Back from a maker of model aircraft parts that sells its own line to model shops and club builders. They need a slim digital position servo that lies flat inside a glider wing and drives a flap or aileron. They expect to sell 3,000 a year. It is a premium item: thinness and torque come before price, but a needless tool would hurt.

**Fit**
- The wing pocket is 11 mm deep. Without output end, arm and lead, the servo must fit in 47 x 40 mm.
- Their mounting frame is fixed. Three M2.5 screws run through the pocket's depth and hold lugs 2 mm thick at the servo's mid-depth. Two screws are 36 mm apart. The third is on their centre line, 29.3 mm further from the output end. The output axis is 8.5 mm off that centre line.
- Under 30 g without the lead.
- Output: the common 5 mm servo spline with 25 teeth and an M2.5 centre screw, with an arm supplied.
- Three-way servo plug, 2.54 mm pitch. The receiver gives 4.8 to 8.4 V and the usual pulse signal.

**Work**
- 12 kg cm (1.18 N m) at stall on 8.4 V.
- 0.2 N m lasting, which is 2 kg on a pushrod 10 mm from the axis.
- 500 degrees a second, unloaded, on 7.4 V.
- Some customers drive hatches and winch drums, so it must take up any position within a full turn.
- Free play at the arm under 1 degree, because loose flaps flutter.
- A jammed flap must not burn it out.

Flying is in dry weather, -10 to 45 °C. Nobody asks for waterproofing. The shops want to change stripped gears with a screwdriver.

## Design

**Eleven millimetres**

The pocket depth decides nearly everything. I want the strongest motor that fits, and a coreless one of 10 mm diameter and 15 mm length gives 27,000 rpm on 7.4 V and 5.6 mN m at stall. Its bore is 10.1 mm. A closed case at the full 11 mm would leave walls of 0.45 mm and no room to slide into the pocket. So I make the case 10 mm thick and let the motor show through both broad faces. The bare bore would break out 1.4 mm wide with knife edges. A slot 3.3 mm wide removes them and leaves lips of 0.23 mm. The can is bonded in, so it stiffens the place it weakens.

The motor stands parallel to the output, so all gears are plain spur gears.

**Getting 323 to 1 into the thickness**

500 deg/s is 83 rpm, so I need about 324 to 1. The finest hob in the shop is module 0.3. Four stages would need 4.24 each. On an 8-tooth pinion that is 34 teeth, about 10 mm across, and with running room and walls of 0.7 mm the case would pass 11 mm. Five stages fit: 7:22, 8:28, 9:27, 8:28 and 10:28, or 323 to 1. The largest gear is 8.71 mm across.

A separate pin for each gear would stretch the train to about 26 mm between motor and output. With the motor's radius and the output gear's, that is 35 mm, which runs into frame screws 36 mm apart. Instead, four compound gears share two fixed pins, two on each, and the train climbs between them. Motor and output are then 15.3 mm apart, and the case is 30 mm long.

The widths follow the load: 0.5, 0.5, 0.8, 2.1 and 3.8 mm. At stall the last mesh carries 1.18 N m / 4.24 mm = 278 N along the pitch circle, or 310 N square to the tooth. That rules out plastic and brass. The gears are 16MnCr5, case-hardened. Only the motor pinion is brass, since it sees about 6 N. The steel pinions are profile-shifted by 0.65, which avoids undercut and thickens the rim over the pin.

A hob can't cut a pinion close beside a larger wheel. So wheel and pinion are hobbed apart, the wheel is laser-welded on a round spigot, and the pair is reamed and hardened as one. I leave the small bores unground and give them 0.03 mm of play on ground pins for what hardening moves. Each mesh has 0.04 mm of backlash for run-out. I pay for both in free play.

**What holds the output**

The arm's outer hole is 9.5 mm from the axis, so stall pulls there with 124 N. The lower bearing's middle is 10.1 mm below that of the upper one. With pushrod and tooth force in the worst directions, the upper bearing takes 124 x 16.25 / 10.1 + 310 x 7.35 / 10.1 = 425 N. The largest ball bearing that fits there bears 170 N. A phosphor bronze bush of 5 mm bore takes it at about 60 MPa and turns slowly. Below, with the two forces opposed, the load is 160 N, and a small ball bearing, 2.5 x 8 x 2.5 mm, is rated at 180 N static. With the pushrod in the arm's inner hole, 7.1 mm out, a stall would bring the two to about 490 and 185 N.

The gear pins are hardened 100Cr6, pressed into the deck and steadied at the top in bronze bushes. One pin stands over the motor, where the deck is only 1 mm thick. It grips over about 0.65 mm, so its upper bush matters.

**Any position in a full turn**

A potentiometer has a gap in its track, so it can't read the whole turn. I put a magnet magnetised across on the shaft's lower end, facing an angle chip on a small board. Twelve bits give 360 / 4096 = 0.09 degrees. There is no stop pin. The chip reads the output itself, so gear play lies inside the control loop.

The control board stands upright in the space beside the motor, on a foam pad. It carries the regulator, controller and H-bridge. On 8.4 V the motor draws 2.4 A at stall, and the plug contacts are rated at 3 A. A shunt lets the controller hold 2.5 A at most and fall back to 0.45 A after one second of stall. The three-core lead leaves through the narrow side nearest the output axis, in a TPE grommet trapped in an open notch. Two motor wires and three sensor wires have loops, so they can be soldered with the case open.

**Three layers of bar**

A die-cast case would still need its bearing seats machined, and 3,000 sets a year give little to spread three dies over. A moulded plastic case would have walls of 0.5 mm beside the output gear and would let the shafts spread. I mill three layers from 6061-T6 and anodise them. The top layer carries the ears and bushes, the middle one the deck and motor, the bottom one the board and tab. Every room opens toward a seam, where a cutter reaches it. Lips with 0.03 mm of play a side locate the layers. Four M1.4 x 20 screws go through the upper two and hold 4 mm of thread in the third.

The arm is moulded in PA6-GF30, since its spline socket would be slow to cut. It is pushed on, and an M2.5 x 4 screw locks it.

**Assembly and gear changes**

The motor is bonded in from below. Then come bearing, pins and shims, the greased gears from the lowest up, and the output shaft with its magnet. Sensor board and bottom case follow, then the top case with its bushes, the case screws, the arm and its screw.

For new gears, the arm with its screw and the four case screws come off and the top case lifts away. The output shaft comes out together with its bearing, whose outer ring is a slip fit. The 4 mm magnet passes up through a 4.8 mm hole. But two wheels overlap the bearing from above, so the upper three compound gears must come up with the shaft and go back with it as one bundle.

**Check against the brief**

- Pocket: met. 10 mm thick, 42 mm over the ears, 36.2 mm over case and tab.
- Frame: met. Ear holes of 3.2 mm and a tab hole of 3 mm at the given places, lugs 2 mm thick.
- Mass: to be weighed. My sum is 26.4 g (case and its screws 13.5, motor 5.5, gears and output 5.5, the arm's screw 0.4, the rest 1.5), still under 30 g. The program states 26.
- Spline and plug: met. The M2.5 x 4 centre screw comes with the arm: 1 mm of it sits in the arm and 3 mm in the thread. I don't leave it to the user to find, because a 5 mm one would go 4 mm down, past the 3.8 mm of thread.
- Supply and pulse signal: missed at 4.8 V, where the board's 5 V regulator has no headroom. A 3.3 V regulator would have 1.5 V, but the angle chip and H-bridge must be tested with it. The pulse signal is to be tested, and the firmware is still to be written.
- Stall torque: to be tested. 6.05 mN m x 323 x 0.61 = 1.19 N m, which leaves almost nothing over 1.18. The 61 per cent is an estimate and needs grease with friction of 0.1 or less.
- Tooth life at stall: a weak spot. I estimate 2,700 MPa on the last flanks against a usual static limit of 2,400, so full stalls will mark them. The case has no room for gears of larger diameter, but the pocket leaves 40 - 36.2 = 3.8 mm along the shaft. The last pair must grow from 3.8 to at least 3.8 x (2,700 / 2,400)² = 4.8 mm in width, and the case with it. The pair before it must be worked out again too.
- Bearings at stall: a second weak spot. The lower one passes its rating if the pushrod sits in the inner hole or the arm is swung far over. It needs a higher rating or more distance from the upper one, for which a longer case gives room. The buyer must first say how far the arm swings under full load.
- Lasting 0.2 N m: to be tested for heat. It needs 0.2 / (323 x 0.61) = 1.0 mN m, about 0.4 A. At the 0.45 A limit the 3.3 ohm winding makes 0.67 W.
- Speed: missed. The motor's free speed gives 27,000 rpm / 323 = 501 deg/s, and the drag of the greased train comes off that. The motor needs a winding with fewer turns, to be chosen once that drag is measured. It draws more current for the same torque, so the current limits must be reset within the contacts' 3 A.
- Full turn: met by the mechanism, which has no stop, and by the sensor. The control is to be tested with the firmware.
- Free play: missed. The last mesh alone gives 0.04 / 4.24, or 0.5 degrees. With the other teeth, pins and bush I expect about 2 degrees. The loop can't remove it when a flap shakes the arm. Backlash and play must shrink by more than half in all, with spare gears too. For the play, the gears' bores must be lapped after hardening; whether run-out allows the smaller backlash has to be tested.
- Jammed flap: to be tested. It rests on the current limit, whose firmware is still to be written.
- Dry weather, -10 to 45 °C: the grease covers -30 to 120 °C. The rest is to be tested. The case isn't sealed.
- Gear change with a screwdriver: to be tested. It needs no other tool, but lowering shaft, bearing and three gears together is fiddly.
- Price: not costed. Arm and grommet each need a mould; whether bought ones can replace them must be settled before the tools are ordered.

The model below doesn't have the changes for supply, speed, free play, tooth flanks and lower bearing yet. These five hold up its release, and so do the firmware and the open tests.

design.py (build123d, millimetres) builds the pieces and their assembly, and ends with product, the parts list, where each made piece names the folder of its shop programs. Its other words: bodies: what moves as one, the first standing still; joins: how the copies of a body hold; joints: a tree, each at 0 in the pose drawn; couples: gears, screws, belts and cables; cables: drawn only; order: each copy with the way it comes from, and how far; show: about six seconds of the product at work; stands: false if it is held, hung or bolted down; mounted: what a wall, door or bench holds; in_place: wound, tied or threaded where it sits; yearly: how many are made in a year; spec: the ratings, loads, sizes and flows of such a product; drives: what moves each axis; tools: tool points with their payload; tolerances: datums, sizes and fits that matter, by piece. Part 1 of 2:

FILE: design.py
"""Slim digital wing servo: coreless motor, five spur stages, magnetic angle sensor, milled case in three layers.

Servo coordinates: X along the case toward the lead, Y through its thickness, Z along the output shaft from the bottom face.
"""

import math
from typing import NamedTuple

from build123d import *


# Case
CASE_L, CASE_T, CASE_H, CASE_R = 30, 10, 30, 1
TOP_SEAM, LOW_SEAM = 22, 12.6
TOP_CHAMFER = 0.3
EAR_SPAN, EAR_T, EAR_R, EAR_ROOT_R = 42, 2, 1.2, 0.5
EAR_HOLE_PITCH, EAR_HOLE_Z, EAR_HOLE_D = 36, 26, 3.2
TAB_W, TAB_L, TAB_R, TAB_HOLE_Z, TAB_HOLE_D = 9.5, 6.2, 0.8, -3.3, 3
SCREW_PITCH_X, SCREW_PITCH_Y = 27, 7
RECESS_X, RECESS_Y, RECESS_R, RECESS_Z = 12.1, 2.2, 1.2, 28.6
SLOT_W = 3.3  # the motor bore breaks through both broad faces
GROOVE_Z, GROOVE_PITCH, GROOVE_COUNT, GROOVE_W, GROOVE_DEPTH = 14.5, 1.55, 5, 0.5, 0.1
SHORT_GROOVES, GROOVE_GAP, GROOVE_RUN_OUT_R = 3, 5, 3  # the lower ones stop short of the slot

# Case screws M1.4 x 20 and the sensor board's screw ISO 7045 M1.6 x 3
SCREW_D, SCREW_LEAD, SCREW_L, SCREW_HEAD_D, SCREW_HEAD_H = 1.4, 0.3, 20, 2.3, 0.9
SCREW_CLEAR_D, SCREW_TAP_DEPTH, SCREW_DRILL_DEPTH = 1.6, 4.6, 5.5
FIX_D, FIX_LEAD, FIX_L, FIX_HEAD_D, FIX_HEAD_H = 1.6, 0.35, 3, 3.2, 1.3
FIX_AT, FIX_TAP_DEPTH, FIX_DRILL_DEPTH, FIX_CLEAR_D = (1.4, -1.4), 2.8, 3.4, 2

# Axes, all on the centre line
OUTPUT_X = 8.5
LAST_CENTRES, CENTRES, FIRST_CENTRES = 5.75, 5.25, 4.3
PIN_B_X = OUTPUT_X - LAST_CENTRES
PIN_A_X = PIN_B_X - CENTRES
MOTOR_X = PIN_A_X - FIRST_CENTRES

# Coreless motor 1015
MOTOR_D, MOTOR_L, MOTOR_CAP_L, MOTOR_FACE_Z, MOTOR_EDGE_R = 10, 15, 0.9, 18.3, 0.6
MOTOR_END_Z = MOTOR_FACE_Z - MOTOR_L
MOTOR_BORE_D, MOTOR_FLOOR_Z = 10.1, MOTOR_END_Z - 0.2  # bond line of 0.05, and play under the brush cap
CRIMPS, CRIMP_W, CRIMP_H, CRIMP_DEPTH, CAP_GROOVE_W = 4, 0.9, 0.5, 0.3, 1.4  # notches in the can's rim, over grooves in the cap
NOSE_D, NOSE_PLAY, NOSE_L, MOTOR_SHAFT_D, MOTOR_SHAFT_L = 4, 0.02, 0.7, 1, 2.2
KNURL_D, KNURL_RIB_W, KNURL_RIBS, KNURL_L = 1.08, 0.12, 6, 1.3  # ribs raised on the shaft's end, ordered with the motor
TERMINAL_Y, TERMINAL_L = 2, 1.2

MODULE = 0.3
PRESSURE_ANGLE, ROOT_ROUND = 25, 0.05
PINION_BACKLASH, WHEEL_BACKLASH = 0.006, 0.034  # off each gear's teeth: room for the run-out of hardened, unground gears


class Teeth(NamedTuple):
    count: int
    shift: float
    tip_d: float
    backlash: float = PINION_BACKLASH

    @property
    def root_d(self):
        return MODULE * (self.count - 2.5 + 2 * self.shift)


class Gear(NamedTuple):
    teeth: Teeth
    bore: float
    z: float
    width: float


def involute(angle):
    return math.tan(angle) - angle


def mate(pinion, count, centres, tip_d):
    """The wheel's teeth, with the shift that meshes them with the pinion at that distance."""
    alpha, both = math.radians(PRESSURE_ANGLE), pinion.count + count
    working = math.acos(MODULE * both / 2 * math.cos(alpha) / centres)
    return Teeth(count, (involute(working) - involute(alpha)) * both / 2 / math.tan(alpha) - pinion.shift, tip_d, WHEEL_BACKLASH)


# Gear train 7:22, 8:28, 9:27, 8:28, 10:28 = 323 : 1. The pinions' shift thickens their rims; their tips are turned down to keep a land
SEVEN, EIGHT, NINE, TEN = Teeth(7, 0.55, 2.92), Teeth(8, 0.65, 3.26), Teeth(9, 0.65, 3.57), Teeth(10, 0.65, 3.89)
LOW_DECK_Z, SHIM_T, SHIM_D, STAND_OUT, WHEEL_GAP, END_PLAY = 19.3, 0.1, 2.5, 0.1, 0.2, 0.1
FACES = (0.5, 0.5, 0.8, 2.1, 3.8)  # widths of the four wheels and the output gear, which lie one above the other
LEVELS = [round(LOW_DECK_Z + SHIM_T + STAND_OUT + sum(FACES[:k]) + k * WHEEL_GAP, 2) for k in range(len(FACES))]
PIN_A_BORE, PIN_B_BORE, PLAY, PRESS = 1.2, 1.5, 0.03, 0.015  # reamed bores on ground pins and journals
MOTOR_PINION = Gear(SEVEN, MOTOR_SHAFT_D, MOTOR_FACE_Z + MOTOR_SHAFT_L - KNURL_L, KNURL_L)
OUTPUT_GEAR = Gear(mate(TEN, 28, LAST_CENTRES, 8.71), 0, LEVELS[4], FACES[4])
OUTPUT_GEAR_TOP_Z = OUTPUT_GEAR.z + OUTPUT_GEAR.width
# A wheel sits on its pinion's round spigot, against the teeth. The spigot's end stands out as a smooth thrust face
WHEELS = {
    1: Gear(mate(SEVEN, 22, FIRST_CENTRES, 6.77), 2, LEVELS[0], FACES[0]),
    2: Gear(mate(EIGHT, 28, CENTRES, 8.32), 2.3, LEVELS[1], FACES[1]),
    3: Gear(mate(NINE, 27, CENTRES, 8.02), 2, LEVELS[2], FACES[2]),
    4: Gear(mate(EIGHT, 28, CENTRES, 8.32), 2.6, LEVELS[3], FACES[3]),
}
PINIONS = {
    1: Gear(EIGHT, PIN_A_BORE, LEVELS[0] - STAND_OUT, LEVELS[2] - LEVELS[0]),
    2: Gear(NINE, PIN_B_BORE, LEVELS[1] - STAND_OUT, LEVELS[3] - LEVELS[1]),
    3: Gear(EIGHT, PIN_A_BORE, LEVELS[2] - STAND_OUT, LEVELS[4] - LEVELS[2]),
    4: Gear(TEN, PIN_B_BORE, LEVELS[3] - STAND_OUT, OUTPUT_GEAR_TOP_Z + STAND_OUT - LEVELS[3]),
}
SPIGOT_PLAY, GEAR_LEAD_IN = 0.005, 0.1
GEAR_X = {1: PIN_A_X, 2: PIN_B_X, 3: PIN_A_X, 4: PIN_B_X}
HIGH_DECK_Z = PINIONS[2].z - SHIM_T

# Gear pins, pressed into the deck; the long chamfer at the top leads them into gears and bushes
# The pinions' bores are too fine to grind: the play takes up what they move in hardening, and each is checked with a plug gauge
PIN_A_D, PIN_B_D = PIN_A_BORE - PLAY, PIN_B_BORE - PLAY
PIN_PRESS = 0.02  # at most: h6 pins in H7 seats
PIN_A_SEAT, PIN_B_SEAT = PIN_A_D - PIN_PRESS, PIN_B_D - PIN_PRESS
PIN_A_Z, PIN_A_L, PIN_B_Z, PIN_B_L = 18.35, 7.7, 17.55, 12
REAM_STOCK, PILOT_RUN_ON = 0.1, 0.5  # the seats and the pinions are drilled small, then reamed
PIN_A_PILOT, PIN_B_PILOT = (round(seat - REAM_STOCK, 2) for seat in (PIN_A_SEAT, PIN_B_SEAT))

# Bronze bushes in the top case (bore, seat, length). They stand out of the ceiling and take the gears' end thrust
# The output runs in one as well: the largest ball bearing that fits there bears 170 of its 430 N
OUTPUT_BORE, BUSH_CLOSURE = 5, 0.02  # the output bush is reamed over by what its bore closes as it is pressed in
PIN_BUSH_A, PIN_BUSH_B, OUTPUT_BUSH = (PIN_A_BORE, 2, 2), (PIN_B_BORE, 2.5, 1.55), (OUTPUT_BORE + BUSH_CLOSURE, 7, 1.55)
PIN_BUSH_PRESS, OUTPUT_BUSH_PRESS = 0.02, 0.03  # at most: h6 bushes in H7 seats
LOW_BUSH_Z, HIGH_BUSH_Z = (PINIONS[n].z + PINIONS[n].width + END_PLAY for n in (3, 4))
BUSHES = [(PIN_A_X, LOW_BUSH_Z, PIN_BUSH_A), (PIN_B_X, HIGH_BUSH_Z, PIN_BUSH_B), (OUTPUT_X, HIGH_BUSH_Z, OUTPUT_BUSH)]

# Ball bearing MR82X and the ring magnet (bore, outside, width)
LOWER_BEARING, MAGNET = (2.5, 8, 2.5), (1.5, 4, 2)
LOWER_BEARING_Z = HIGH_DECK_Z - LOWER_BEARING[2]
MAGNET_Z, JOURNAL_PRESS, BEARING_PLAY = 15.4, 0.005, 0.01
BEARING_SEAT_D = LOWER_BEARING[1] + BEARING_PLAY

# Output shaft: 5 mm servo spline of 25 teeth, M2.5 for the horn screw
SPLINE_TEETH, SPLINE_D, SPLINE_ROOT_D, SPLINE_LAND, SPLINE_ANGLE, SPLINE_TOP_Z = 25, 4.98, 4.5, 0.1, 60, 33.6
RELIEF_Z, RELIEF_W, RELIEF_D = HIGH_BUSH_Z + OUTPUT_BUSH[2], 0.4, 4.4  # run-out under the spline
SPLINE_Z = RELIEF_Z + RELIEF_W
WAIST_D, WAIST_R, STUB_PLAY = 3, 0.3, 0.04
STUB_D, LOWER_JOURNAL_D, UPPER_JOURNAL_D = MAGNET[0] - STUB_PLAY, LOWER_BEARING[0] + JOURNAL_PRESS, OUTPUT_BORE - PLAY
STUB_END_Z = MAGNET_Z + MAGNET[2]
HORN_THREAD_D, HORN_THREAD_LEAD, HORN_TAP_DEPTH, HORN_DRILL_DEPTH = 2.5, 0.45, 3.8, 4.8

# Rooms in the case. A short seat has half the lead-in, and the part that enters it the other half
LEAD_IN, HALF_LEAD_IN, TOP_LIP_H, LOW_LIP_H, LIP_PLAY = 0.3, 0.15, 0.9, 0.6, 0.03
GEAR_ROOM_R, GEAR_ROOM_X, PINION_ROOM_R, OUTPUT_ROOM_D = 4.3, -8.5, 2.2, 9
LOW_CEILING_Z, HIGH_CEILING_Z = LOW_BUSH_Z + STAND_OUT, HIGH_BUSH_Z + STAND_OUT
LIGHTENING_D, LIGHTENING_Z, SPLINE_HOLE_D = 8, 29.2, 5.6
LIP_END_X, TONGUE_X, TONGUE_D, TONGUE_SOCKET_DEPTH = -5, 11.7, 5, 1
LOW_WELL_R, BEARING_MOUTH_D, MAGNET_HOLE_D = 3.55, 8.8, 4.8
BOARD_ROOM_X, BOARD_ROOM_W, ROOM_R, FLOOR_Z = (-1.2, 12.2), 8.4, 2.1, 1
TERMINAL_ROOM_D, CHANNEL_W = 8.4, 5
SENSOR_ROOM_W, SENSOR_ROOM_L, SENSOR_ROOM_R, SENSOR_SEAT_Z = 7.3, 12.7, 1.6, 14
CHIP_ROOM_X, CHIP_ROOM_W, CHIP_ROOM_Z = (3.6, 11.2), 6.4, 15.4
BOARD_X = sum(BOARD_ROOM_X) / 2

# Boards and the pad that carries the control board
SENSOR_BOARD, SENSOR_BOARD_R = (12.4, 7, 0.8), 1.6
CONTROL_BOARD, CONTROL_BOARD_R, CONTROL_BOARD_Z = (12, 11.6, 1), 0.5, 7
PAD, PAD_Z = (9, 4.5, 2), 9.4  # above the shunt on the board's back
CORE_D, MOTOR_WIRE_D, SENSOR_WIRE_D = 1.3, 0.6, 0.5
LEAD_PADS = [(4.4, 4.3), (4.4, 3), (4.4, 1.7)]  # signal, plus, ground, on the control board
MOTOR_PADS = [(-4.8, -2.7), (-4.8, -4.5)]
SENSE_PADS = [(-4.7, 4.7), (-3.5, 4.7), (-2.3, 4.7)]  # ground, 5 V, angle
SENSOR_PADS = [(-0.9, -2.5), (-0.9, -0.3), (-0.9, -1.4)]  # the same three, under the sensor board

# Grommet, from the case's end face outward
GROMMET_Z, COLLAR, COLLAR_H, COLLAR_R, COLLAR_EDGE_R = 10, (4.2, 5.9), 1.3, 0.5, 0.2
BOOT_FOOT, BOOT_TIP, GROMMET_H, BOOT_R = (3.7, 5.6), (2.7, 5.2), 5.3, 0.4
NOTCH, NECK_L = (2.6, 2 * (LOW_SEAM - GROMMET_Z)), 1
SLIT_W, LEAD_SQUEEZE = 0.2, 0.2  # it goes on the lead by its slit, which the notch shuts
NECK = (NOTCH[0] + SLIT_W, NOTCH[1])
FLANGE_W, FLANGE_L, BAY_W, BAY_R = 4.2, 1.2, 4.3, 1.05

# Horn
HORN_Z, HORN_ANGLE, HORN_DRAFT, ARM_ROOT_R, HUB_ROOT_R = 31, 43, 1, 0.8, 0.25
HORN_GRIP = 0.04  # on the spline
HUB_D, HUB_H, ARM_T, ARM_REACH, ARM_ROOT_W, ARM_TIP_W, ARM_EDGE_R = 7.6, 1.6, 2.4, 12, 5.8, 4.5, 0.3
HORN_HOLE_D, HORN_HOLE_RADII, HORN_BORE_D, HORN_DISH_D, HORN_DISH_DEPTH = 1, (7.1, 9.5), 2.6, 6.2, 0.4
HORN_SCREW_L, HORN_SCREW_HEAD_D, HORN_SCREW_HEAD_H = 4, 5, 2.1  # ISO 7045 M2.5 x 4; a longer one would run past the thread

# JR three-way plug, pitch 2.54, and the tie round the hank
PLUG, PLUG_PITCH, PLUG_KEY, PLUG_REAR = (2.6, 14, 7.9), 2.54, 0.6, -6.8
TIE_R, TIE_D, TIE_SKEW, TIE_TAIL, TIE_TAIL_D = 4.75, 1.1, -15, 18, 1.3

LEAN, HANK_AT, HANK_TURN = 14.6, (15.2, 59.2, TIE_R + TIE_TAIL_D / 2), 25
SERVO = Rot(0, LEAN - 90, 0) * Pos(CASE_L / 2, 0, 0)
HANK = Pos(HANK_AT) * Rot(0, 0, HANK_TURN)

UP = (Align.CENTER, Align.CENTER, Align.MIN)
DOWN = (Align.CENTER, Align.CENTER, Align.MAX)
SCREWS = [(sx * SCREW_PITCH_X / 2, sy * SCREW_PITCH_Y / 2) for sx in (-1, 1) for sy in (-1, 1)]


def level(z):
    return Plane.XY.offset(z)


def tooth_outline(teeth, tip_d=None):
    """Involute teeth with rounded roots about the origin, the first on +X."""
    alpha = math.radians(PRESSURE_ANGLE)
    pitch_r = MODULE * teeth.count / 2
    base_r, root_r, tip_r = pitch_r * math.cos(alpha), teeth.root_d / 2, (tip_d or teeth.tip_d) / 2
    thickness = MODULE * (math.pi / 2 + 2 * teeth.shift * math.tan(alpha)) - teeth.backlash

    def point(r, side):
        half = thickness / (2 * pitch_r) + involute(alpha) - involute(math.acos(min(base_r / r, 1)))
        return Vector(r, 0).rotate(Axis.Z, side * math.degrees(half))

    foot_r, step = root_r + ROOT_ROUND, 360 / teeth.count
    start_r = max(base_r, foot_r)
    radii = [start_r + (tip_r - start_r) * f for f in (0, 0.15, 0.4, 0.7, 1)]
    with BuildLine(mode=Mode.PRIVATE) as tooth:
        for side in (-1, 1):
            Spline([point(r, side) for r in radii])
            if start_r > foot_r:
                Line(point(foot_r, side), point(start_r, side))
        RadiusArc(point(tip_r, -1), point(tip_r, 1), -tip_r)
        ThreePointArc(point(foot_r, 1), Vector(root_r, 0).rotate(Axis.Z, step / 2), point(foot_r, -1).rotate(Axis.Z, step))
    face = Face(Wire([edge.rotate(Axis.Z, k * step) for k in range(teeth.count) for edge in tooth.edges()]))
    return face if face.normal_at().Z > 0 else -face


def spline_corners(grow=0.0):
    """Straight-sided serrations of the servo spline; grow thickens them all round."""
    tip, root, land = SPLINE_D / 2 + grow, SPLINE_ROOT_D / 2 + grow, SPLINE_LAND / 2 + grow / 2
    foot = land + (tip - root) * math.tan(math.radians(SPLINE_ANGLE / 2))
    tooth = [(root, -foot), (tip, -land), (tip, land), (root, foot)]
    return [tuple(Vector(corner).rotate(Axis.Z, k * 360 / SPLINE_TEETH))[:2] for k in range(SPLINE_TEETH) for corner in tooth]


def obround(x0, x1, r):
    """Round-ended room along X, between two centres."""
    with BuildSketch(mode=Mode.PRIVATE) as room:
        with Locations(((x0 + x1) / 2, 0)):
            SlotCenterToCenter(x1 - x0, 2 * r)
    return room.sketch


def room(x0, x1, width, r):
    """Rectangular room along X with round corners."""
    with BuildSketch(mode=Mode.PRIVATE) as plan:
        with Locations(((x0 + x1) / 2, 0)):
            RectangleRounded(x1 - x0, width, r)
    return plan.sketch


def bore(d, depth, lead_in=LEAD_IN):
    """Flat-bottomed hole with a chamfered mouth at z = 0, running down."""
    with BuildPart(mode=Mode.PRIVATE) as hole:
        Cylinder(d / 2, depth, align=DOWN)
        Cone(d / 2, d / 2 + lead_in, lead_in, align=DOWN)
    return hole.part


def blind_hole(d, depth, core_d, drill_depth):
    """Tapped or reamed hole with its mouth at z = 0, running down, and the drill's point under it."""
    core_r = core_d / 2
    with BuildPart(mode=Mode.PRIVATE) as hole:
        with BuildSketch(Plane.XZ):
            Polygon((0, 0), (0, -drill_depth - core_r * math.tan(math.radians(20))), (core_r, -drill_depth), (core_r, -depth), (d / 2, -depth), (d / 2, 0), align=None)
        revolve(axis=Axis.Z)
    return hole.part


def make_top_case():
    with BuildPart() as case:
        with BuildSketch(level(TOP_SEAM)):
            RectangleRounded(CASE_L, CASE_T, CASE_R)
            Rectangle(EAR_SPAN, EAR_T)
            roots = [v for v in vertices() if abs(abs(v.X) - CASE_L / 2) < 0.01 and abs(abs(v.Y) - EAR_T / 2) < 0.01]
            fillet(roots, EAR_ROOT_R)
        extrude(amount=CASE_H - TOP_SEAM)
        fillet([e for e in edges().filter_by(Axis.Y) if abs(e.center().X) > EAR_SPAN / 2 - 0.01], EAR_R)
        with BuildSketch(Plane.XZ):
            with Locations((0, EAR_HOLE_Z)), GridLocations(EAR_HOLE_PITCH, 0, 2, 1):
                Circle(EAR_HOLE_D / 2)
        extrude(amount=EAR_T, both=True, mode=Mode.SUBTRACT)
        # open recesses for the screw heads, and the chamfer that follows them and the long edges
        size = 2 * (CASE_L / 2 - RECESS_X)
        with BuildSketch(level(RECESS_Z)):
            with GridLocations(2 * RECESS_X + size, 2 * RECESS_Y + size, 2, 2):
                RectangleRounded(size, size, RECESS_R)
        extrude(amount=CASE_H - RECESS_Z, mode=Mode.SUBTRACT)
        chamfer([e for e in edges().group_by(Axis.Z)[-1] if abs(e.center().Y) > RECESS_Y - 0.01], TOP_CHAMFER)
        with BuildSketch(level(TOP_SEAM)):
            with Locations(SCREWS):
                Circle(SCREW_CLEAR_D / 2)
        extrude(amount=RECESS_Z - TOP_SEAM, mode=Mode.SUBTRACT)
        # gear room in two heights
        with BuildSketch(level(TOP_SEAM)):
            add(obround(GEAR_ROOM_X, OUTPUT_X, GEAR_ROOM_R))
        extrude(amount=LOW_CEILING_Z - TOP_SEAM, mode=Mode.SUBTRACT)
        chamfer(faces().sort_by(Axis.Z)[0].inner_wires().sort_by(SortBy.LENGTH)[-1].edges(), LEAD_IN)
        with BuildSketch(level(TOP_SEAM)):
            add(obround(PIN_B_X, OUTPUT_X, PINION_ROOM_R))
            with Locations((OUTPUT_X, 0)):
                Circle(OUTPUT_ROOM_D / 2)
        extrude(amount=HIGH_CEILING_Z - TOP_SEAM, mode=Mode.SUBTRACT)
        with Locations((GEAR_ROOM_X, 0, LOW_CEILING_Z)):
            Cylinder(LIGHTENING_D / 2, LIGHTENING_Z - LOW_CEILING_Z, align=UP, mode=Mode.SUBTRACT)
        # socket for the middle case's tongue, and the seats of the three bushes
        with Locations(Pos(TONGUE_X, 0, TOP_SEAM) * Rot(180, 0, 0)):
            add(bore(TONGUE_D, TONGUE_SOCKET_DEPTH), mode=Mode.SUBTRACT)
        for x, z, (_, seat, length) in BUSHES:
            with Locations(Pos(x, 0, z + STAND_OUT) * Rot(180, 0, 0)):
                add(bore(seat, length - STAND_OUT, HALF_LEAD_IN), mode=Mode.SUBTRACT)
        with Locations((OUTPUT_X, 0, RELIEF_Z)):
            Cylinder(SPLINE_HOLE_D / 2, CASE_H - RELIEF_Z, align=UP, mode=Mode.SUBTRACT)
    return case.part


def groove_plan(short):
    """What one groove takes from the middle case; a short one runs out on each side of the motor slots."""
    with BuildSketch(mode=Mode.PRIVATE) as plan:
        Rectangle(CASE_L + 2, CASE_T + 2)
        RectangleRounded(CASE_L - 2 * GROOVE_DEPTH, CASE_T - 2 * GROOVE_DEPTH, CASE_R - GROOVE_DEPTH, mode=Mode.SUBTRACT)
        if short:
            run_out = math.sqrt(GROOVE_RUN_OUT_R**2 - (GROOVE_RUN_OUT_R - GROOVE_DEPTH) ** 2)
            with Locations((MOTOR_X, 0)):
                Rectangle(GROOVE_GAP + 2 * run_out, CASE_T + 2, mode=Mode.SUBTRACT)
                with GridLocations(GROOVE_GAP + 2 * run_out, CASE_T + 2 * (GROOVE_RUN_OUT_R - GROOVE_DEPTH), 2, 2):
                    Circle(GROOVE_RUN_OUT_R)
    return plan.sketch


def motor_room():
    """The motor's bore with its two slots."""
    with BuildSketch(mode=Mode.PRIVATE) as plan:
        with Locations((MOTOR_X, 0)):
            Circle(MOTOR_BORE_D / 2)
            Rectangle(SLOT_W, CASE_T + 2)
    return plan.sketch


def make_middle_case():
    with BuildPart() as case:
        with BuildSketch(level(LOW_SEAM)):
            RectangleRounded(CASE_L, CASE_T, CASE_R)
            with Locations(SCREWS):
                Circle(SCREW_CLEAR_D / 2, mode=Mode.SUBTRACT)
        extrude(amount=TOP_SEAM - LOW_SEAM)
        for k in range(GROOVE_COUNT):
            with BuildSketch(level(GROOVE_Z + k * GROOVE_PITCH)):
                add(groove_plan(k < SHORT_GROOVES))
            extrude(amount=GROOVE_W / 2, both=True, mode=Mode.SUBTRACT)
        # lip and tongue that locate the top case, and the lip for the bottom case
        with BuildSketch(level(TOP_SEAM)):
            add(obround(GEAR_ROOM_X, PIN_A_X, GEAR_ROOM_R - LIP_PLAY))
            with Locations((LIP_END_X, 0)):
                Rectangle(CASE_L, CASE_T, align=(Align.MIN, Align.CENTER), mode=Mode.SUBTRACT)
            with Locations((TONGUE_X, 0)):
                Circle(TONGUE_D / 2 - LIP_PLAY)
        extrude(amount=TOP_LIP_H)
        with BuildSketch(level(LOW_SEAM)):
            add(room(BOARD_ROOM_X[0] + LIP_PLAY, BOARD_ROOM_X[1] - LIP_PLAY, BOARD_ROOM_W - 2 * LIP_PLAY, ROOM_R))
        extrude(amount=-LOW_LIP_H)
        # gear well with a deck in two heights
        with BuildSketch(level(HIGH_DECK_Z)):
            add(obround(PIN_A_X, PIN_B_X, GEAR_ROOM_R))
            with Locations((OUTPUT_X, 0)):
                Circle(BEARING_MOUTH_D / 2)
        extrude(amount=TOP_SEAM + TOP_LIP_H - HIGH_DECK_Z, mode=Mode.SUBTRACT)
        with BuildSketch(level(LOW_DECK_Z)):
            add(obround(GEAR_ROOM_X, PIN_A_X, LOW_WELL_R))
        extrude(amount=TOP_SEAM + TOP_LIP_H - LOW_DECK_Z, mode=Mode.SUBTRACT)
        # seats of the pins, the MR82X bearing and the motor's nose
        with Locations((PIN_A_X, 0, LOW_DECK_Z)):
            add(bore(PIN_A_SEAT, LOW_DECK_Z - MOTOR_FACE_Z, HALF_LEAD_IN), mode=Mode.SUBTRACT)
        with Locations((PIN_B_X, 0, HIGH_DECK_Z)):
            add(bore(PIN_B_SEAT, HIGH_DECK_Z - PIN_B_Z, HALF_LEAD_IN), mode=Mode.SUBTRACT)
            add(blind_hole(PIN_B_SEAT, HIGH_DECK_Z - PIN_B_Z, PIN_B_PILOT, HIGH_DECK_Z - PIN_B_Z + PILOT_RUN_ON), mode=Mode.SUBTRACT)
        with Locations((OUTPUT_X, 0, HIGH_DECK_Z)):
            add(bore(BEARING_SEAT_D, LOWER_BEARING[2]), mode=Mode.SUBTRACT)
            Cylinder(MAGNET_HOLE_D / 2, HIGH_DECK_Z - CHIP_ROOM_Z, align=DOWN, mode=Mode.SUBTRACT)
        with Locations(Pos(MOTOR_X, 0, MOTOR_FACE_Z) * Rot(180, 0, 0)):
            add(bore(NOSE_D, LOW_DECK_Z - MOTOR_FACE_Z), mode=Mode.SUBTRACT)
        with BuildSketch(level(LOW_SEAM)):
            add(motor_room())
        extrude(amount=MOTOR_FACE_Z - LOW_SEAM, mode=Mode.SUBTRACT)
        # seat of the sensor board, room for its chip, and its screw
        with BuildSketch(level(SENSOR_SEAT_Z)):
            add(room(BOARD_X - SENSOR_ROOM_L / 2, BOARD_X + SENSOR_ROOM_L / 2, SENSOR_ROOM_W, SENSOR_ROOM_R))
        extrude(amount=LOW_SEAM - LOW_LIP_H - SENSOR_SEAT_Z, mode=Mode.SUBTRACT)
        with BuildSketch(level(SENSOR_SEAT_Z)):
            add(room(*CHIP_ROOM_X, CHIP_ROOM_W, SENSOR_ROOM_R))
        extrude(amount=CHIP_ROOM_Z - SENSOR_SEAT_Z, mode=Mode.SUBTRACT)
        with Locations(Pos(*FIX_AT, SENSOR_SEAT_Z) * Rot(180, 0, 0)):
            add(blind_hole(FIX_D, FIX_TAP_DEPTH, FIX_D - FIX_LEAD, FIX_DRILL_DEPTH), mode=Mode.SUBTRACT)
    return case.part


def make_bottom_case():
    with BuildPart() as case:
        with BuildSketch():
            RectangleRounded(CASE_L, CASE_T, CASE_R)
        extrude(amount=LOW_SEAM)
        with BuildSketch(Plane.XZ):
            Rectangle(TAB_W, TAB_L, align=(Align.CENTER, Align.MAX))
            fillet(vertices().group_by(Axis.Y)[0], TAB_R)
            with Locations((0, TAB_HOLE_Z)):
                Circle(TAB_HOLE_D / 2, mode=Mode.SUBTRACT)
        extrude(amount=EAR_T / 2, both=True)
        # board room, and the channel from it to the motor's terminals
        with BuildSketch(level(FLOOR_Z)):
            add(room(*BOARD_ROOM_X, BOARD_ROOM_W, ROOM_R))
        extrude(amount=LOW_SEAM - FLOOR_Z, mode=Mode.SUBTRACT)
        chamfer(faces().sort_by(Axis.Z)[-1].inner_wires()[0].edges(), LEAD_IN)
        with BuildSketch(level(FLOOR_Z)):
            add(obround(MOTOR_X, PIN_B_X, CHANNEL_W / 2))
            with Locations((MOTOR_X, 0)):
                Circle(TERMINAL_ROOM_D / 2)
        extrude(amount=LOW_SEAM - FLOOR_Z, mode=Mode.SUBTRACT)
        with BuildSketch(level(MOTOR_FLOOR_Z)):
            add(motor_room())
        extrude(amount=LOW_SEAM - MOTOR_FLOOR_Z, mode=Mode.SUBTRACT)
        # notch for the grommet's neck and bay for its flange
        with BuildSketch(level(LOW_SEAM)):
            add(room(OUTPUT_X, CASE_L / 2 - NECK_L, BAY_W, BAY_R))
            with Locations((CASE_L / 2, 0)):
                Rectangle(4 * NECK_L, NOTCH[0])
        extrude(amount=-NOTCH[1], mode=Mode.SUBTRACT)
        chamfer([e for e in edges().group_by(Axis.Z)[-1].filter_by(Axis.X) if abs(abs(e.center().Y) - NOTCH[0] / 2) < 0.01], LEAD_IN)
        with Locations([(x, y, LOW_SEAM) for x, y in SCREWS]):
            add(blind_hole(SCREW_D, SCREW_TAP_DEPTH, SCREW_D - SCREW_LEAD, SCREW_DRILL_DEPTH), mode=Mode.SUBTRACT)
    return case.part


def spigot_d(n):
    return WHEELS[n].bore - SPIGOT_PLAY


def gear_blank(gear, foot=None):
    """Half section of a turned blank, as (radius, z) corners; its lower end is square, or the corners of foot."""
    inner, outer, top, c = gear.bore / 2, gear.teeth.tip_d / 2, gear.width, GEAR_LEAD_IN
    return [*(foot or [(inner, 0), (outer, 0)]), (outer, top - c), (outer - c, top), (inner + c, top), (inner, top - c)]


def chamfered_foot(bore_d, outside_d):
    inner, outer, c = bore_d / 2, outside_d / 2, GEAR_LEAD_IN
    return [(inner, c), (inner + c, 0), (outer - c, 0), (outer, c)]


def pinion_blank(n):
    gear, spigot_l = PINIONS[n], WHEELS[n].width + STAND_OUT
    return gear_blank(gear, [*chamfered_foot(gear.bore, spigot_d(n)), (spigot_d(n) / 2, spigot_l), (gear.teeth.tip_d / 2, spigot_l)])


def hobbed(blank, teeth):
    with BuildPart(mode=Mode.PRIVATE) as gear:
        with BuildSketch(Plane.XZ):
            Polygon(*blank, align=None)
        revolve(axis=Axis.Z)
        with BuildSketch(level(-1)):
            add(tooth_outline(teeth, teeth.tip_d + 0.01))
        extrude(amount=max(z for _, z in blank) + 2, mode=Mode.INTERSECT)
    return gear.part


def make_motor_pinion():
    return hobbed(gear_blank(MOTOR_PINION, chamfered_foot(MOTOR_PINION.bore, SEVEN.tip_d)), SEVEN)


def make_pinion_1():
    return hobbed(pinion_blank(1), PINIONS[1].teeth)


def make_wheel_1():
    return hobbed(gear_blank(WHEELS[1]), WHEELS[1].teeth)


def make_pinion_2():
    return hobbed(pinion_blank(2), PINIONS[2].teeth)


def make_wheel_2():
    return hobbed(gear_blank(WHEELS[2]), WHEELS[2].teeth)


def make_pinion_3():
    return hobbed(pinion_blank(3), PINIONS[3].teeth)


def make_wheel_3():
    return hobbed(gear_blank(WHEELS[3]), WHEELS[3].teeth)


def make_pinion_4():
    return hobbed(pinion_blank(4), PINIONS[4].teeth)


def make_wheel_4():
    return hobbed(gear_blank(WHEELS[4]), WHEELS[4].teeth)


def make_output_shaft():
    stub, lower, waist, upper, relief = (size / 2 for size in (STUB_D, LOWER_JOURNAL_D, WAIST_D, UPPER_JOURNAL_D, RELIEF_D))
    c, crest = HALF_LEAD_IN, SPLINE_D / 2 + 0.01
    with BuildPart() as shaft:
        with BuildSketch(Plane.XZ):  # magnet's stub, lower journal, waist, upper journal and relief
            Polygon((0, MAGNET_Z), (stub - LEAD_IN, MAGNET_Z), (stub, MAGNET_Z + LEAD_IN), (stub, STUB_END_Z), (lower - c, STUB_END_Z), (lower, STUB_END_Z + c),
                    (lower, HIGH_DECK_Z), (waist, HIGH_DECK_Z), (waist, OUTPUT_GEAR.z), (upper, OUTPUT_GEAR.z), (upper, RELIEF_Z), (relief, RELIEF_Z), (relief, SPLINE_Z),
                    (crest, SPLINE_Z), (crest, SPLINE_TOP_Z - LEAD_IN), (crest - LEAD_IN, SPLINE_TOP_Z), (0, SPLINE_TOP_Z), align=None)
            fillet(vertices().sort_by_distance((waist, OUTPUT_GEAR.z))[0], WAIST_R)
        revolve(axis=Axis.Z)
        with BuildSketch(level(OUTPUT_GEAR.z)):
            add(tooth_outline(OUTPUT_GEAR.teeth))
        extrude(amount=OUTPUT_GEAR.width)
        with BuildSketch(level(SPLINE_Z)):
            Circle(SPLINE_D)
            Polygon(*spline_corners(), align=None, mode=Mode.SUBTRACT)
        extrude(amount=SPLINE_TOP_Z - SPLINE_Z, mode=Mode.SUBTRACT)
        with Locations((0, 0, SPLINE_TOP_Z)):
            add(blind_hole(HORN_THREAD_D, HORN_TAP_DEPTH, HORN_THREAD_D - HORN_THREAD_LEAD, HORN_DRILL_DEPTH), mode=Mode.SUBTRACT)
    return shaft.part


def gear_pin(d, length):
    with BuildPart(mode=Mode.PRIVATE) as pin:
        Cylinder(d / 2, length, align=UP)
        chamfer(edges().group_by(Axis.Z)[0], HALF_LEAD_IN)
        chamfer(edges().group_by(Axis.Z)[-1], LEAD_IN)
    return pin.part


def make_pin_a():
    return gear_pin(PIN_A_D, PIN_A_L)


def make_pin_b():
    return gear_pin(PIN_B_D, PIN_B_L)


def bush(inside, seat, length, press=PIN_BUSH_PRESS):
    """Its upper end enters the seat, and the pin or shaft enters its lower end."""
    with BuildPart(mode=Mode.PRIVATE) as part:
        Cylinder((seat + press) / 2, length, align=UP)
        chamfer(edges().group_by(Axis.Z)[-1], HALF_LEAD_IN)
        with Locations(Rot(180, 0, 0)):
            add(bore(inside, length, HALF_LEAD_IN), mode=Mode.SUBTRACT)
    return part.part


def make_pin_bush_a():
    return bush(*PIN_BUSH_A)


def make_pin_bush_b():
    return bush(*PIN_BUSH_B)


def make_output_bush():
    return bush(*OUTPUT_BUSH, OUTPUT_BUSH_PRESS)


def arm_pair():
    """Two opposite arms of the horn, tapered and round at the tips."""
    tip_r, root_r = ARM_TIP_W / 2, ARM_ROOT_W / 2
    centre = ARM_REACH - tip_r
    taper = math.asin((root_r - tip_r) / centre)
    x, y, waist = centre + tip_r * math.sin(taper), tip_r * math.cos(taper), root_r / math.cos(taper)
    with BuildSketch(mode=Mode.PRIVATE) as arms:
        with BuildLine():
            for side in (-1, 1):
                Polyline((-x, side * y), (0, side * waist), (x, side * y))
                ThreePointArc((side * x, y), (side * ARM_REACH, 0), (side * x, -y))
        make_face()
    return arms.sketch


def make_horn():
    lean = math.tan(math.radians(HORN_DRAFT))
    with BuildPart() as horn:
        with BuildSketch(level(HUB_H)):
            with Locations(Rot(0, 0, 0), Rot(0, 0, 90)):
                add(arm_pair())
            fillet([v for v in vertices() if math.hypot(v.X, v.Y) < ARM_REACH / 2], ARM_ROOT_R)
        extrude(amount=ARM_T, dir=(0, 0, 1))
        draft(faces().filter_by(Axis.Z, reverse=True), level(HUB_H), HORN_DRAFT)
        fillet(edges().group_by(Axis.Z)[-1], ARM_EDGE_R)
        Cone(HUB_D / 2 - HUB_H * lean, HUB_D / 2, HUB_H, align=UP)
        fillet([e for e in edges().filter_by(GeomType.CIRCLE) if abs(e.radius - HUB_D / 2) < 0.001], HUB_ROOT_R)
        with BuildSketch():  # socket for the 5 mm spline of 25 teeth, a push fit
            Polygon(*spline_corners(-HORN_GRIP / 2), align=None)
        extrude(amount=SPLINE_TOP_Z - HORN_Z, mode=Mode.SUBTRACT)
        Cone(SPLINE_D / 2 + HALF_LEAD_IN, SPLINE_ROOT_D / 2 - HALF_LEAD_IN, (SPLINE_D - SPLINE_ROOT_D) / 2 + LEAD_IN, align=UP, mode=Mode.SUBTRACT)
        with Locations((0, 0, HUB_H + ARM_T)):
            Cone(HORN_DISH_D / 2 - HORN_DISH_DEPTH / 2, HORN_DISH_D / 2, HORN_DISH_DEPTH, align=DOWN, mode=Mode.SUBTRACT)
        with BuildSketch():
            Circle(HORN_BORE_D / 2)
            for radius in HORN_HOLE_RADII:
                with PolarLocations(radius, 4):
                    Circle(HORN_HOLE_D / 2)
        extrude(amount=HUB_H + ARM_T, mode=Mode.SUBTRACT)
    return horn.part


def grommet_passage():
    """The way of the flat lead, which it grips, and the slit."""
    with BuildSketch(mode=Mode.PRIVATE) as plan:
        SlotOverall(3 * CORE_D, CORE_D - LEAD_SQUEEZE, rotation=90)
        Rectangle(SLIT_W, COLLAR[1] / 2 + SLIT_W, align=(Align.CENTER, Align.MIN))
    return plan.sketch


def make_grommet():
    """Z runs along the lead, from the case's end face; Y lies along the output shaft."""
    with BuildPart() as grommet:
        with BuildSketch():
            RectangleRounded(*COLLAR, COLLAR_R)
        extrude(amount=COLLAR_H)
        fillet(edges().filter_by(Plane.XY), COLLAR_EDGE_R)
        with BuildSketch(level(COLLAR_H - COLLAR_EDGE_R)):
            RectangleRounded(*BOOT_FOOT, BOOT_R)
        with BuildSketch(level(GROMMET_H)):
            RectangleRounded(*BOOT_TIP, BOOT_R)
        loft()
        fillet(edges().group_by(Axis.Z)[-1], BOOT_R / 2)
        with BuildSketch():  # neck and inner flange
            Rectangle(*NECK)
        extrude(amount=-NECK_L)
        with BuildSketch(Plane.XZ):
            with Locations((0, -NECK_L)):
                Rectangle(FLANGE_W, FLANGE_L, align=(Align.CENTER, Align.MAX))
            fillet(vertices().group_by(Axis.Y)[-1], BAY_R)
        extrude(amount=NECK[1] / 2, both=True)
        with BuildSketch():
            add(grommet_passage())
        extrude(amount=GROMMET_H, both=True, mode=Mode.SUBTRACT)
    return grommet.part


def make_control_board():
    with BuildPart() as board:
        with BuildSketch():
            RectangleRounded(*CONTROL_BOARD[:2], CONTROL_BOARD_R)
        extrude(amount=CONTROL_BOARD[2])
    return board.part


def make_sensor_board():
    with BuildPart() as board:
        with BuildSketch():
            RectangleRounded(*SENSOR_BOARD[:2], SENSOR_BOARD_R)
            with Locations((FIX_AT[0] - BOARD_X, FIX_AT[1])):
                Circle(FIX_CLEAR_D / 2, mode=Mode.SUBTRACT)
        extrude(amount=SENSOR_BOARD[2])
    return board.part


# Bought parts, to their catalogue sizes


def make_motor_can():
    """Steel shell with its nose bush, and the fixed magnet inside the winding; z = 0 is the front face."""
    r, nose, hole, end = MOTOR_D / 2, (NOSE_D - NOSE_PLAY) / 2, MOTOR_SHAFT_D / 2 + 0.03, MOTOR_CAP_L - MOTOR_L
    shell, magnet, magnet_end = r - 2 * CRIMP_DEPTH, 3.6, -11.8
    with BuildPart() as can:
        with BuildSketch(Plane.XZ):
            Polygon((hole, NOSE_L), (hole, magnet_end), (magnet, magnet_end), (magnet, -1.4), (nose, -1.4), (nose, -0.8), (shell, -0.8),
                    (shell, end), (r, end), (r, 0), (nose, 0), (nose, NOSE_L), align=None)
            rim, shoulder = vertices().group_by(Axis.X)[-1].sort_by(Axis.Y)
            fillet(shoulder, MOTOR_EDGE_R)
            fillet(rim, HALF_LEAD_IN)
        revolve(axis=Axis.Z)
        with Locations((0, 0, end)), PolarLocations(r - CRIMP_DEPTH, CRIMPS):
            Box(3 * CRIMP_DEPTH, CRIMP_W, CRIMP_H, align=UP, mode=Mode.SUBTRACT)
    return can.part


def make_motor_cap():
    """Brush cap with the two terminals; its keys fill the can's notches."""
    key = MOTOR_D / 2 - CRIMP_DEPTH
    with BuildPart() as cap:
        with Locations((0, 0, -MOTOR_L)):
            Cylinder(MOTOR_D / 2 - 0.1, MOTOR_CAP_L, align=UP)
            chamfer(edges().group_by(Axis.Z)[0], LEAD_IN)
            with PolarLocations(key + CRIMP_DEPTH, CRIMPS):
                Box(2 * CRIMP_DEPTH, CAP_GROOVE_W, MOTOR_CAP_L, align=UP, mode=Mode.SUBTRACT)
            with PolarLocations(key - CRIMP_DEPTH / 2, CRIMPS), Locations((0, 0, MOTOR_CAP_L)):
                Box(CRIMP_DEPTH, CRIMP_W, CRIMP_H, align=UP)
            with GridLocations(0, 2 * TERMINAL_Y, 1, 2):
                Box(0.3, 1, TERMINAL_L, align=DOWN)
    return cap.part


def make_motor_rotor():
    """Shaft with its knurled end, commutator disc and self-supporting wire cup"""
    shaft = (MOTOR_SHAFT_D + PRESS) / 2
    with BuildPart() as rotor:
        with BuildSketch(Plane.XZ):
            Polygon((0, MOTOR_SHAFT_L), (0, -14.05), (0.8, -14.05), (0.8, -12.8), (4.25, -12.8), (4.25, -1.6), (3.75, -1.6), (3.75, -11.9),
                    (shaft, -11.9), (shaft, MOTOR_SHAFT_L), align=None)
        revolve(axis=Axis.Z)
        with BuildSketch(level(MOTOR_SHAFT_L)):
            with PolarLocations(KNURL_D / 2 - KNURL_RIB_W / 2, KNURL_RIBS):
                Circle(KNURL_RIB_W / 2)
        extrude(amount=-KNURL_L)
    return rotor.part


def ring(inside, outside, height):
    with BuildPart(mode=Mode.PRIVATE) as part:
        Cylinder(outside / 2, height, align=UP)
        Cylinder(inside / 2, height, align=UP, mode=Mode.SUBTRACT)
    return part.part


def make_inner_ring(inside, outside, width):
    return ring(inside, inside + 0.27 * (outside - inside), width)


def make_outer_ring(inside, outside, width):
    with BuildPart() as part:
        add(ring(outside - 0.27 * (outside - inside), outside, width))
        with Locations((0, 0, 0.15)):
            add(ring(inside + 0.27 * (outside - inside) + 0.08, outside - 0.2, width - 0.3))
    return part.part


def make_screw(d, length, head_d, head_h):
    """Pan head with a cross recess."""
    with BuildPart() as screw:
        Cylinder(head_d / 2, head_h, align=UP)
        fillet(edges().sort_by(Axis.Z)[-1], head_h * 0.4)
        Cylinder(d / 2, length, align=DOWN)
        chamfer(edges().sort_by(Axis.Z)[0], d / 8)
        for plane in (Plane.XZ, Plane.YZ):
            with BuildSketch(plane):
                Polygon((-0.34 * head_d, head_h), (-0.08 * head_d, 0.2 * head_h), (0.08 * head_d, 0.2 * head_h), (0.34 * head_d, head_h), align=None)
            extrude(amount=0.08 * head_d, both=True, mode=Mode.SUBTRACT)
    return screw.part


def make_pad():
    with BuildPart() as pad:
        Box(*PAD, align=UP)
    return pad.part


def make_plug():
    """The lead enters at y = 0; two chamfered edges key it."""
    thick, length, width = PLUG
    with BuildPart() as plug:
        Box(*PLUG, align=(Align.CENTER, Align.MIN, Align.CENTER))
        chamfer(edges().filter_by(Axis.Y).group_by(Axis.X)[-1], PLUG_KEY)
        with Locations([(0, 0, k * PLUG_PITCH) for k in (-1, 0, 1)]):
            Box(1.6, length - 1, 1.6, align=(Align.CENTER, Align.MIN, Align.CENTER), mode=Mode.SUBTRACT)
            Box(0.9, length, 0.9, align=(Align.CENTER, Align.MIN, Align.CENTER), mode=Mode.SUBTRACT)
            with Locations((-thick / 2, length / 2, 0)):  # latch windows
                Box(thick / 2, 2, 1.4, mode=Mode.SUBTRACT)
    return plug.part


def make_contact():
    """Crimp socket for a 0.64 square pin."""
    with BuildPart() as contact:
        Box(1.6, PLUG[1] - 3, 1.6, align=(Align.CENTER, Align.MIN, Align.CENTER))
        with Locations((0, PLUG[1] - 3, 0)):
            Box(0.64, 6, 0.64, align=(Align.CENTER, Align.MAX, Align.CENTER), mode=Mode.SUBTRACT)
    return contact.part

def make_tie():
    """One turn round the hank."""
    gap = 4  # degrees between the ends of the turn
    with BuildPart() as tie:
        with BuildSketch(Plane.YZ.rotated((0, gap / 2, 0))):
            with Locations((0, -TIE_R)):
                Circle(TIE_D / 2)
        revolve(axis=Axis.Y, revolution_arc=360 - gap)
        with BuildSketch(Plane.XZ.offset(-TIE_D)):
            with Locations((0, -TIE_R)):
                Circle(TIE_TAIL_D / 2)
        extrude(amount=TIE_TAIL)
    return tie.part


def meshed(mate_turn, mate, teeth, toward):
    """Turn at which teeth mesh with their mate, which lies in the direction toward (degrees)."""
    return toward + 180 / teeth.count + (toward + 180 - mate_turn) * mate.count / teeth.count


TURN = {4: meshed(HORN_ANGLE, OUTPUT_GEAR.teeth, PINIONS[4].teeth, 0)}
for n, toward in ((3, 0), (2, 180), (1, 0)):
    TURN[n] = meshed(TURN[n + 1], WHEELS[n + 1].teeth, PINIONS[n].teeth, toward)
MOTOR_TURN = meshed(TURN[1], WHEELS[1].teeth, MOTOR_PINION.teeth, 0)

CONTROL_PLACE = Pos(BOARD_X, BOARD_ROOM_W / 2 - PAD[2], CONTROL_BOARD_Z) * Rot(90, 0, 0)
SENSOR_PLACE = Pos(BOARD_X, 0, SENSOR_SEAT_Z - SENSOR_BOARD[2])


def on_axis(x, z, turn=0):
    return SERVO * Pos(x, 0, z) * Rot(0, 0, turn)


def spot(*point, frame=SERVO):
    """A point of that frame, in the product's."""
    return list((frame * Pos(*point)).position)


def way(*direction, frame=SERVO):
    return list(Vector(spot(*direction, frame=frame)) - Vector(spot(0, 0, 0, frame=frame)))


def wire(d, colour, stations):
    return {"d": d, "finish": colour + " plastic", "through": [["case", spot(*point), way(*direction)] for point, direction in stations]}


LEAD_DROP = [(-5, 1.3, 38.5), (-4.7, 5.2, 36.9), (-2.6, 11, 32.2), (0.6, 18.5, 24.6), (5.5, 28, 14), (11, 39, 4.5)]
LEAD_HANK = [(-4.6, -9.5, -3.2), (-4.3, -5, -1.7), (-3.2, -1.2, 0), (-3.2, 0.9, 0), (-3.5, 3.8, -1.8), (-3.2, 6.6, -3), (-1, 9.6, -3.1), (3, 10, -2),
             (6.4, 7.6, -0.4), (7.4, 4.2, 0.5), (4.6, 1.6, 0.3), (3.2, -0.6, 0), (3.8, -3.8, -0.8), (5.9, -8, -1.5), (6.6, -11.4, -1.6), (4, -13.4, -1.6),
             (0, -12.7, -1.6), (-3, -9.4, -1.4), (-3, -4.6, -0.4), (-2, 0, 0.8), (-2.2, 3.6, 0.9), (-2.9, 6.6, 0.9), (-1.7, 8.6, 1), (1.6, 8.4, 1.3),
             (4.7, 6.1, 1.4), (4.9, 3.2, 1.3), (2.6, 1.2, 1), (2, -1, 0.8), (2.4, -4.2, -0.3), (4.3, -8, -1.3), (4.8, -10.9, -1.5), (2.6, -11.9, -1.2),
             (0.4, -10.2, -0.6)]


def lead_core(k, colour):
    """Core k = 1, 0, -1 of the flat lead, from its pad on the control board to its contact in the plug."""
    start = [Vector(spot(*control_pad(LEAD_PADS[1], CORE_D))), *(Vector(spot(CASE_L / 2 + x, 0, GROMMET_Z)) for x in (-NECK_L - FLANGE_L, GROMMET_H))]
    end = [Vector(spot(0, PLUG_REAR + y, 0, frame=HANK)) for y in (0, 2)]
    middle = [*start, *map(Vector, LEAD_DROP), *(Vector(spot(*p, frame=HANK)) for p in LEAD_HANK), *end]
    stations = []
    for i, point in enumerate(middle):
        ahead = (middle[min(i + 1, len(middle) - 1)] - point), (point - middle[max(i - 1, 0)])
        along = Vector(way(1, 0, 0)) if i < len(start) else end[1] - end[0] if i >= len(middle) - 2 else ahead[0].normalized() + ahead[1].normalized()
        along = along.normalized()
        twist = min(max(i - len(start), 0) / len(LEAD_DROP), 1)  # flat along the shaft at first, upright in the hank
        across = Vector(way(0, 0, 1)) * (1 - twist) + Vector(0, 0, twist)
        across = (across - along * across.dot(along)).normalized()
        pitch = PLUG_PITCH if i >= len(middle) - 2 else CORE_D
        stations.append(["case", list(point + across * pitch * k), list(along)])
    return {"d": CORE_D, "finish": colour + " plastic", "through": stations}


def control_pad(pad, d):
    """Where a wire of that diameter lies on a pad of the control board."""
    return tuple((CONTROL_PLACE * Pos(*pad, CONTROL_BOARD[2] + d / 2)).position)


def motor_wire(pad, side, colour):
    """A loop over the floor of the board room, long enough to solder to the motor with the case open."""
    terminal_z, end, r = MOTOR_END_Z - TERMINAL_L * 0.75, control_pad((pad[0] - MOTOR_WIRE_D / 2, pad[1]), MOTOR_WIRE_D), 3 * MOTOR_WIRE_D
    low, far, out_y = FLOOR_Z + 1 - side * 0.4, BOARD_X + 2.5, MOTOR_WIRE_D * 0.75 - BOARD_ROOM_W / 2
    return wire(MOTOR_WIRE_D, colour, [((MOTOR_X + 0.15, side * TERMINAL_Y, terminal_z), (1, 0, 0)), ((BOARD_ROOM_X[0], -1.3, low), (1, -0.5, 0)),
                                       ((BOARD_X, out_y, low), (1, 0, 0)), ((far, out_y, low), (1, 0, 0)), ((far + r, out_y + r, low), (0, 1, 0)),
                                       ((far, out_y + 2 * r, low), (-1, 0, 0)), ((end[0] + r, out_y + 2 * r, end[2]), (-1, 0, 0)), (end, (-0.5, 1, 0))])


def sensor_wire(k, colour):
    """A loose loop, long enough to solder with the case open."""
    x, y, z = (SENSOR_PLACE * Pos(*SENSOR_PADS[k], -SENSOR_WIRE_D / 2)).position
    end = control_pad(SENSE_PADS[k], SENSOR_WIRE_D)
    loop_y, right, low = y / 2 - 1.5, x + 3, 3.6
    middle = (right + end[0]) / 2
    return wire(SENSOR_WIRE_D, colour, [((x, y, z), (1, 0, 0)), ((right, (y + loop_y) / 2, z - 3), (0, -0.1, -1)), ((right, loop_y, low + right - middle), (0, 0, -1)),
                                        ((middle, loop_y, low), (-1, 0, 0)), ((end[0], loop_y, low + right - middle), (0, 0, 1)), (end, (0, 1, 0.6))])


if __name__ == "__main__":
    case_screw, contact = make_screw(SCREW_D, SCREW_L, SCREW_HEAD_D, SCREW_HEAD_H), make_contact()
    assembly = Compound(children=[
        SERVO * make_middle_case(),  # Middle case-1
        SERVO * make_top_case(),  # Top case-1
        SERVO * make_bottom_case(),  # Bottom case-1
        *[SERVO * Pos(x, y, RECESS_Z) * Rot(0, 0, 30) * case_screw for x, y in SCREWS],  # Case screw
        on_axis(MOTOR_X, MOTOR_FACE_Z) * make_motor_can(),  # Motor can-1
        on_axis(MOTOR_X, MOTOR_FACE_Z) * make_motor_cap(),  # Motor cap-1
        on_axis(MOTOR_X, MOTOR_FACE_Z) * make_motor_rotor(),  # Motor rotor-1
        on_axis(MOTOR_X, MOTOR_PINION.z, MOTOR_TURN) * make_motor_pinion(),  # Motor pinion-1
        on_axis(PIN_A_X, PIN_A_Z) * make_pin_a(),  # Pin A-1
        on_axis(PIN_B_X, PIN_B_Z) * make_pin_b(),  # Pin B-1
        on_axis(GEAR_X[1], PINIONS[1].z, TURN[1]) * make_pinion_1(),  # Pinion 1-1
        on_axis(GEAR_X[1], WHEELS[1].z, TURN[1]) * make_wheel_1(),  # Wheel 1-1
        on_axis(GEAR_X[2], PINIONS[2].z, TURN[2]) * make_pinion_2(),  # Pinion 2-1
        on_axis(GEAR_X[2], WHEELS[2].z, TURN[2]) * make_wheel_2(),  # Wheel 2-1
        on_axis(GEAR_X[3], PINIONS[3].z, TURN[3]) * make_pinion_3(),  # Pinion 3-1
        on_axis(GEAR_X[3], WHEELS[3].z, TURN[3]) * make_wheel_3(),  # Wheel 3-1
        on_axis(GEAR_X[4], PINIONS[4].z, TURN[4]) * make_pinion_4(),  # Pinion 4-1
        on_axis(GEAR_X[4], WHEELS[4].z, TURN[4]) * make_wheel_4(),  # Wheel 4-1
        on_axis(PIN_A_X, LOW_DECK_Z) * ring(PIN_A_BORE, SHIM_D, SHIM_T),  # Shim A-1
        on_axis(PIN_B_X, HIGH_DECK_Z) * ring(PIN_B_BORE, SHIM_D, SHIM_T),  # Shim B-1
        on_axis(PIN_A_X, LOW_BUSH_Z) * make_pin_bush_a(),  # Pin bush A-1
        on_axis(PIN_B_X, HIGH_BUSH_Z) * make_pin_bush_b(),  # Pin bush B-1
        on_axis(OUTPUT_X, HIGH_BUSH_Z) * make_output_bush(),  # Output bush-1
        on_axis(OUTPUT_X, 0, HORN_ANGLE) * make_output_shaft(),  # Output shaft-1
        on_axis(OUTPUT_X, LOWER_BEARING_Z) * make_inner_ring(*LOWER_BEARING),  # Lower bearing inner-1
        on_axis(OUTPUT_X, LOWER_BEARING_Z) * make_outer_ring(*LOWER_BEARING),  # Lower bearing outer-1
        on_axis(OUTPUT_X, MAGNET_Z) * ring(*MAGNET),  # Magnet-1
        on_axis(OUTPUT_X, HORN_Z, HORN_ANGLE) * make_horn(),  # Horn-1
        on_axis(OUTPUT_X, HORN_Z + HUB_H + ARM_T - HORN_DISH_DEPTH, HORN_ANGLE) * make_screw(HORN_THREAD_D, HORN_SCREW_L, HORN_SCREW_HEAD_D, HORN_SCREW_HEAD_H),  # Horn screw-1
        SERVO * SENSOR_PLACE * make_sensor_board(),  # Sensor board-1
        SERVO * Pos(*FIX_AT, SENSOR_SEAT_Z - SENSOR_BOARD[2]) * Rot(180, 0, 0) * make_screw(FIX_D, FIX_L, FIX_HEAD_D, FIX_HEAD_H),  # Board screw-1
        SERVO * CONTROL_PLACE * make_control_board(),  # Control board-1
        SERVO * Pos(BOARD_X, BOARD_ROOM_W / 2, PAD_Z) * Rot(90, 0, 0) * make_pad(),  # Board pad-1
        SERVO * Plane((CASE_L / 2, 0, GROMMET_Z), x_dir=(0, 1, 0), z_dir=(1, 0, 0)).location * make_grommet(),  # Grommet-1
        HANK * Pos(0, PLUG_REAR, 0) * make_plug(),  # Plug-1
        *[HANK * Pos(0, PLUG_REAR + 2, k * PLUG_PITCH) * contact for k in (1, 0, -1)],  # Contact
        HANK * Rot(0, 0, TIE_SKEW) * make_tie(),  # Tie-1
    ])

AXIS, AXIS_BACK = way(0, 0, 1), way(0, 0, -1)
MOTOR = "coreless DC motor 1015, knurled shaft, 7.4 V, 3.3 ohm, 27000 rpm, 5.6 mN m and 2.2 A at stall"
PLUG_NAME = "JR servo plug, 3 crimp sockets at 2.54, 3 A"
BEARING_NAME = "ball bearing MR82X, 2.5 x 8 x 2.5, static rating 180 N"
CASE_ALLOY, GEAR_STEEL, BRONZE = "aluminium 6061-T6", "case-hardening steel 16MnCr5", "phosphor bronze"
BUSH_NAMES = ["Pin bush A", "Pin bush B", "Output bush"]


def made(name, material, finish, **more):
    return {name: {"folder": name.lower().replace(" ", "_"), "material": material, "finish": finish, **more}}


def bought(name, what, material, finish, grams, **more):
    return {name: {"bought": what, "material": material, "finish": finish, "grams": grams, **more}}


def bush_tolerance(inside, seat, length, press=PIN_BUSH_PRESS):
    return {"features": [{"at": [0, 0, length / 2], "d": seat + press, "size": "h6"}]}


def hinge(name, x, z, **more):
    return {"name": name, "type": "hinge", "on": "case", "moves": name, "at": spot(x, 0, z), "axis": AXIS, **more}


def from_above(*copies, travel=14):
    return {"put": list(copies), "from": AXIS, "travel": travel}


def from_below(*copies, travel=14):
    return {"put": list(copies), "from": AXIS_BACK, "travel": travel}


product = {
    "name": "Slim digital wing servo, 12 kg cm",
    "yearly": 3000,
    "pieces": {
        **made("Top case", CASE_ALLOY, "#1c1c1f anodised"),
        **made("Middle case", CASE_ALLOY, "#c0282c anodised"),
        **made("Bottom case", CASE_ALLOY, "#1c1c1f anodised"),
        **made("Motor pinion", "brass C360", "brass"),
        **{k: v for n in PINIONS for name in ("Pinion", "Wheel") for k, v in made(f"{name} {n}", GEAR_STEEL, "steel").items()},
        **made("Output shaft", GEAR_STEEL, "steel"),
        **made("Pin A", "bearing steel 100Cr6", "steel"),
        **made("Pin B", "bearing steel 100Cr6", "steel"),
        **{k: v for name in BUSH_NAMES for k, v in made(name, BRONZE, "bronze").items()},
        **made("Horn", "PA6-GF30", "white plastic"),
        **made("Grommet", "TPE", "black rubber"),
        **made("Control board", "FR4", "green plastic"),
        **made("Sensor board", "FR4", "green plastic"),
        **bought("Case screw", "cross-recessed pan head screw M1.4x20, head 2.3, with locking patch", "steel", "nickel", 0.25,
                 threads=[{"male": True, "d": SCREW_D, "pitch": SCREW_LEAD, "from": [0, 0, -SCREW_L], "to": [0, 0, 8 - SCREW_L]}]),
        "Board screw": {"bought": "ISO7045 M1.6x3"},  # set with threadlocker
        "Horn screw": {"bought": "ISO7045 M2.5x4"},
        **bought("Motor can", MOTOR, "steel", "nickel", 4.3),
        **bought("Motor cap", MOTOR, "PBT-GF30", "black plastic", 0.2),
        **bought("Motor rotor", MOTOR, "copper", "copper", 1.0),  # copper winding on a steel shaft
        **bought("Lower bearing inner", BEARING_NAME, "bearing steel 100Cr6", "steel", 0.13),
        **bought("Lower bearing outer", BEARING_NAME, "bearing steel 100Cr6", "steel", 0.39),
        **bought("Shim A", "shim washer 1.2 x 2.5 x 0.1", "spring steel", "steel", 0.003),
        **bought("Shim B", "shim washer 1.5 x 2.5 x 0.1", "spring steel", "steel", 0.003),
        **bought("Magnet", "NdFeB ring magnet 4 x 1.5 x 2, magnetised across", "steel", "nickel", 0.16),
        **bought("Board pad", "double-sided adhesive foam pad 9 x 4.5 x 2", "foam", "grey rubber", 0.06),
        **bought("Plug", PLUG_NAME, "PA6", "black plastic", 0.25),
        **bought("Contact", PLUG_NAME, "phosphor bronze", "brass", 0.05),
        **bought("Tie", "twist tie, PVC on iron wire, 1.1 x 70", "PVC", "black plastic", 0.1),
    },
    "bodies": {
        "case": ["Middle case-1"],
        "output": ["Output shaft-1", "Lower bearing inner-1", "Magnet-1", "Horn-1", "Horn screw-1"],
        **{f"gear {n}": [f"Pinion {n}-1", f"Wheel {n}-1"] for n in PINIONS},
        "rotor": ["Motor rotor-1", "Motor pinion-1"],
    },
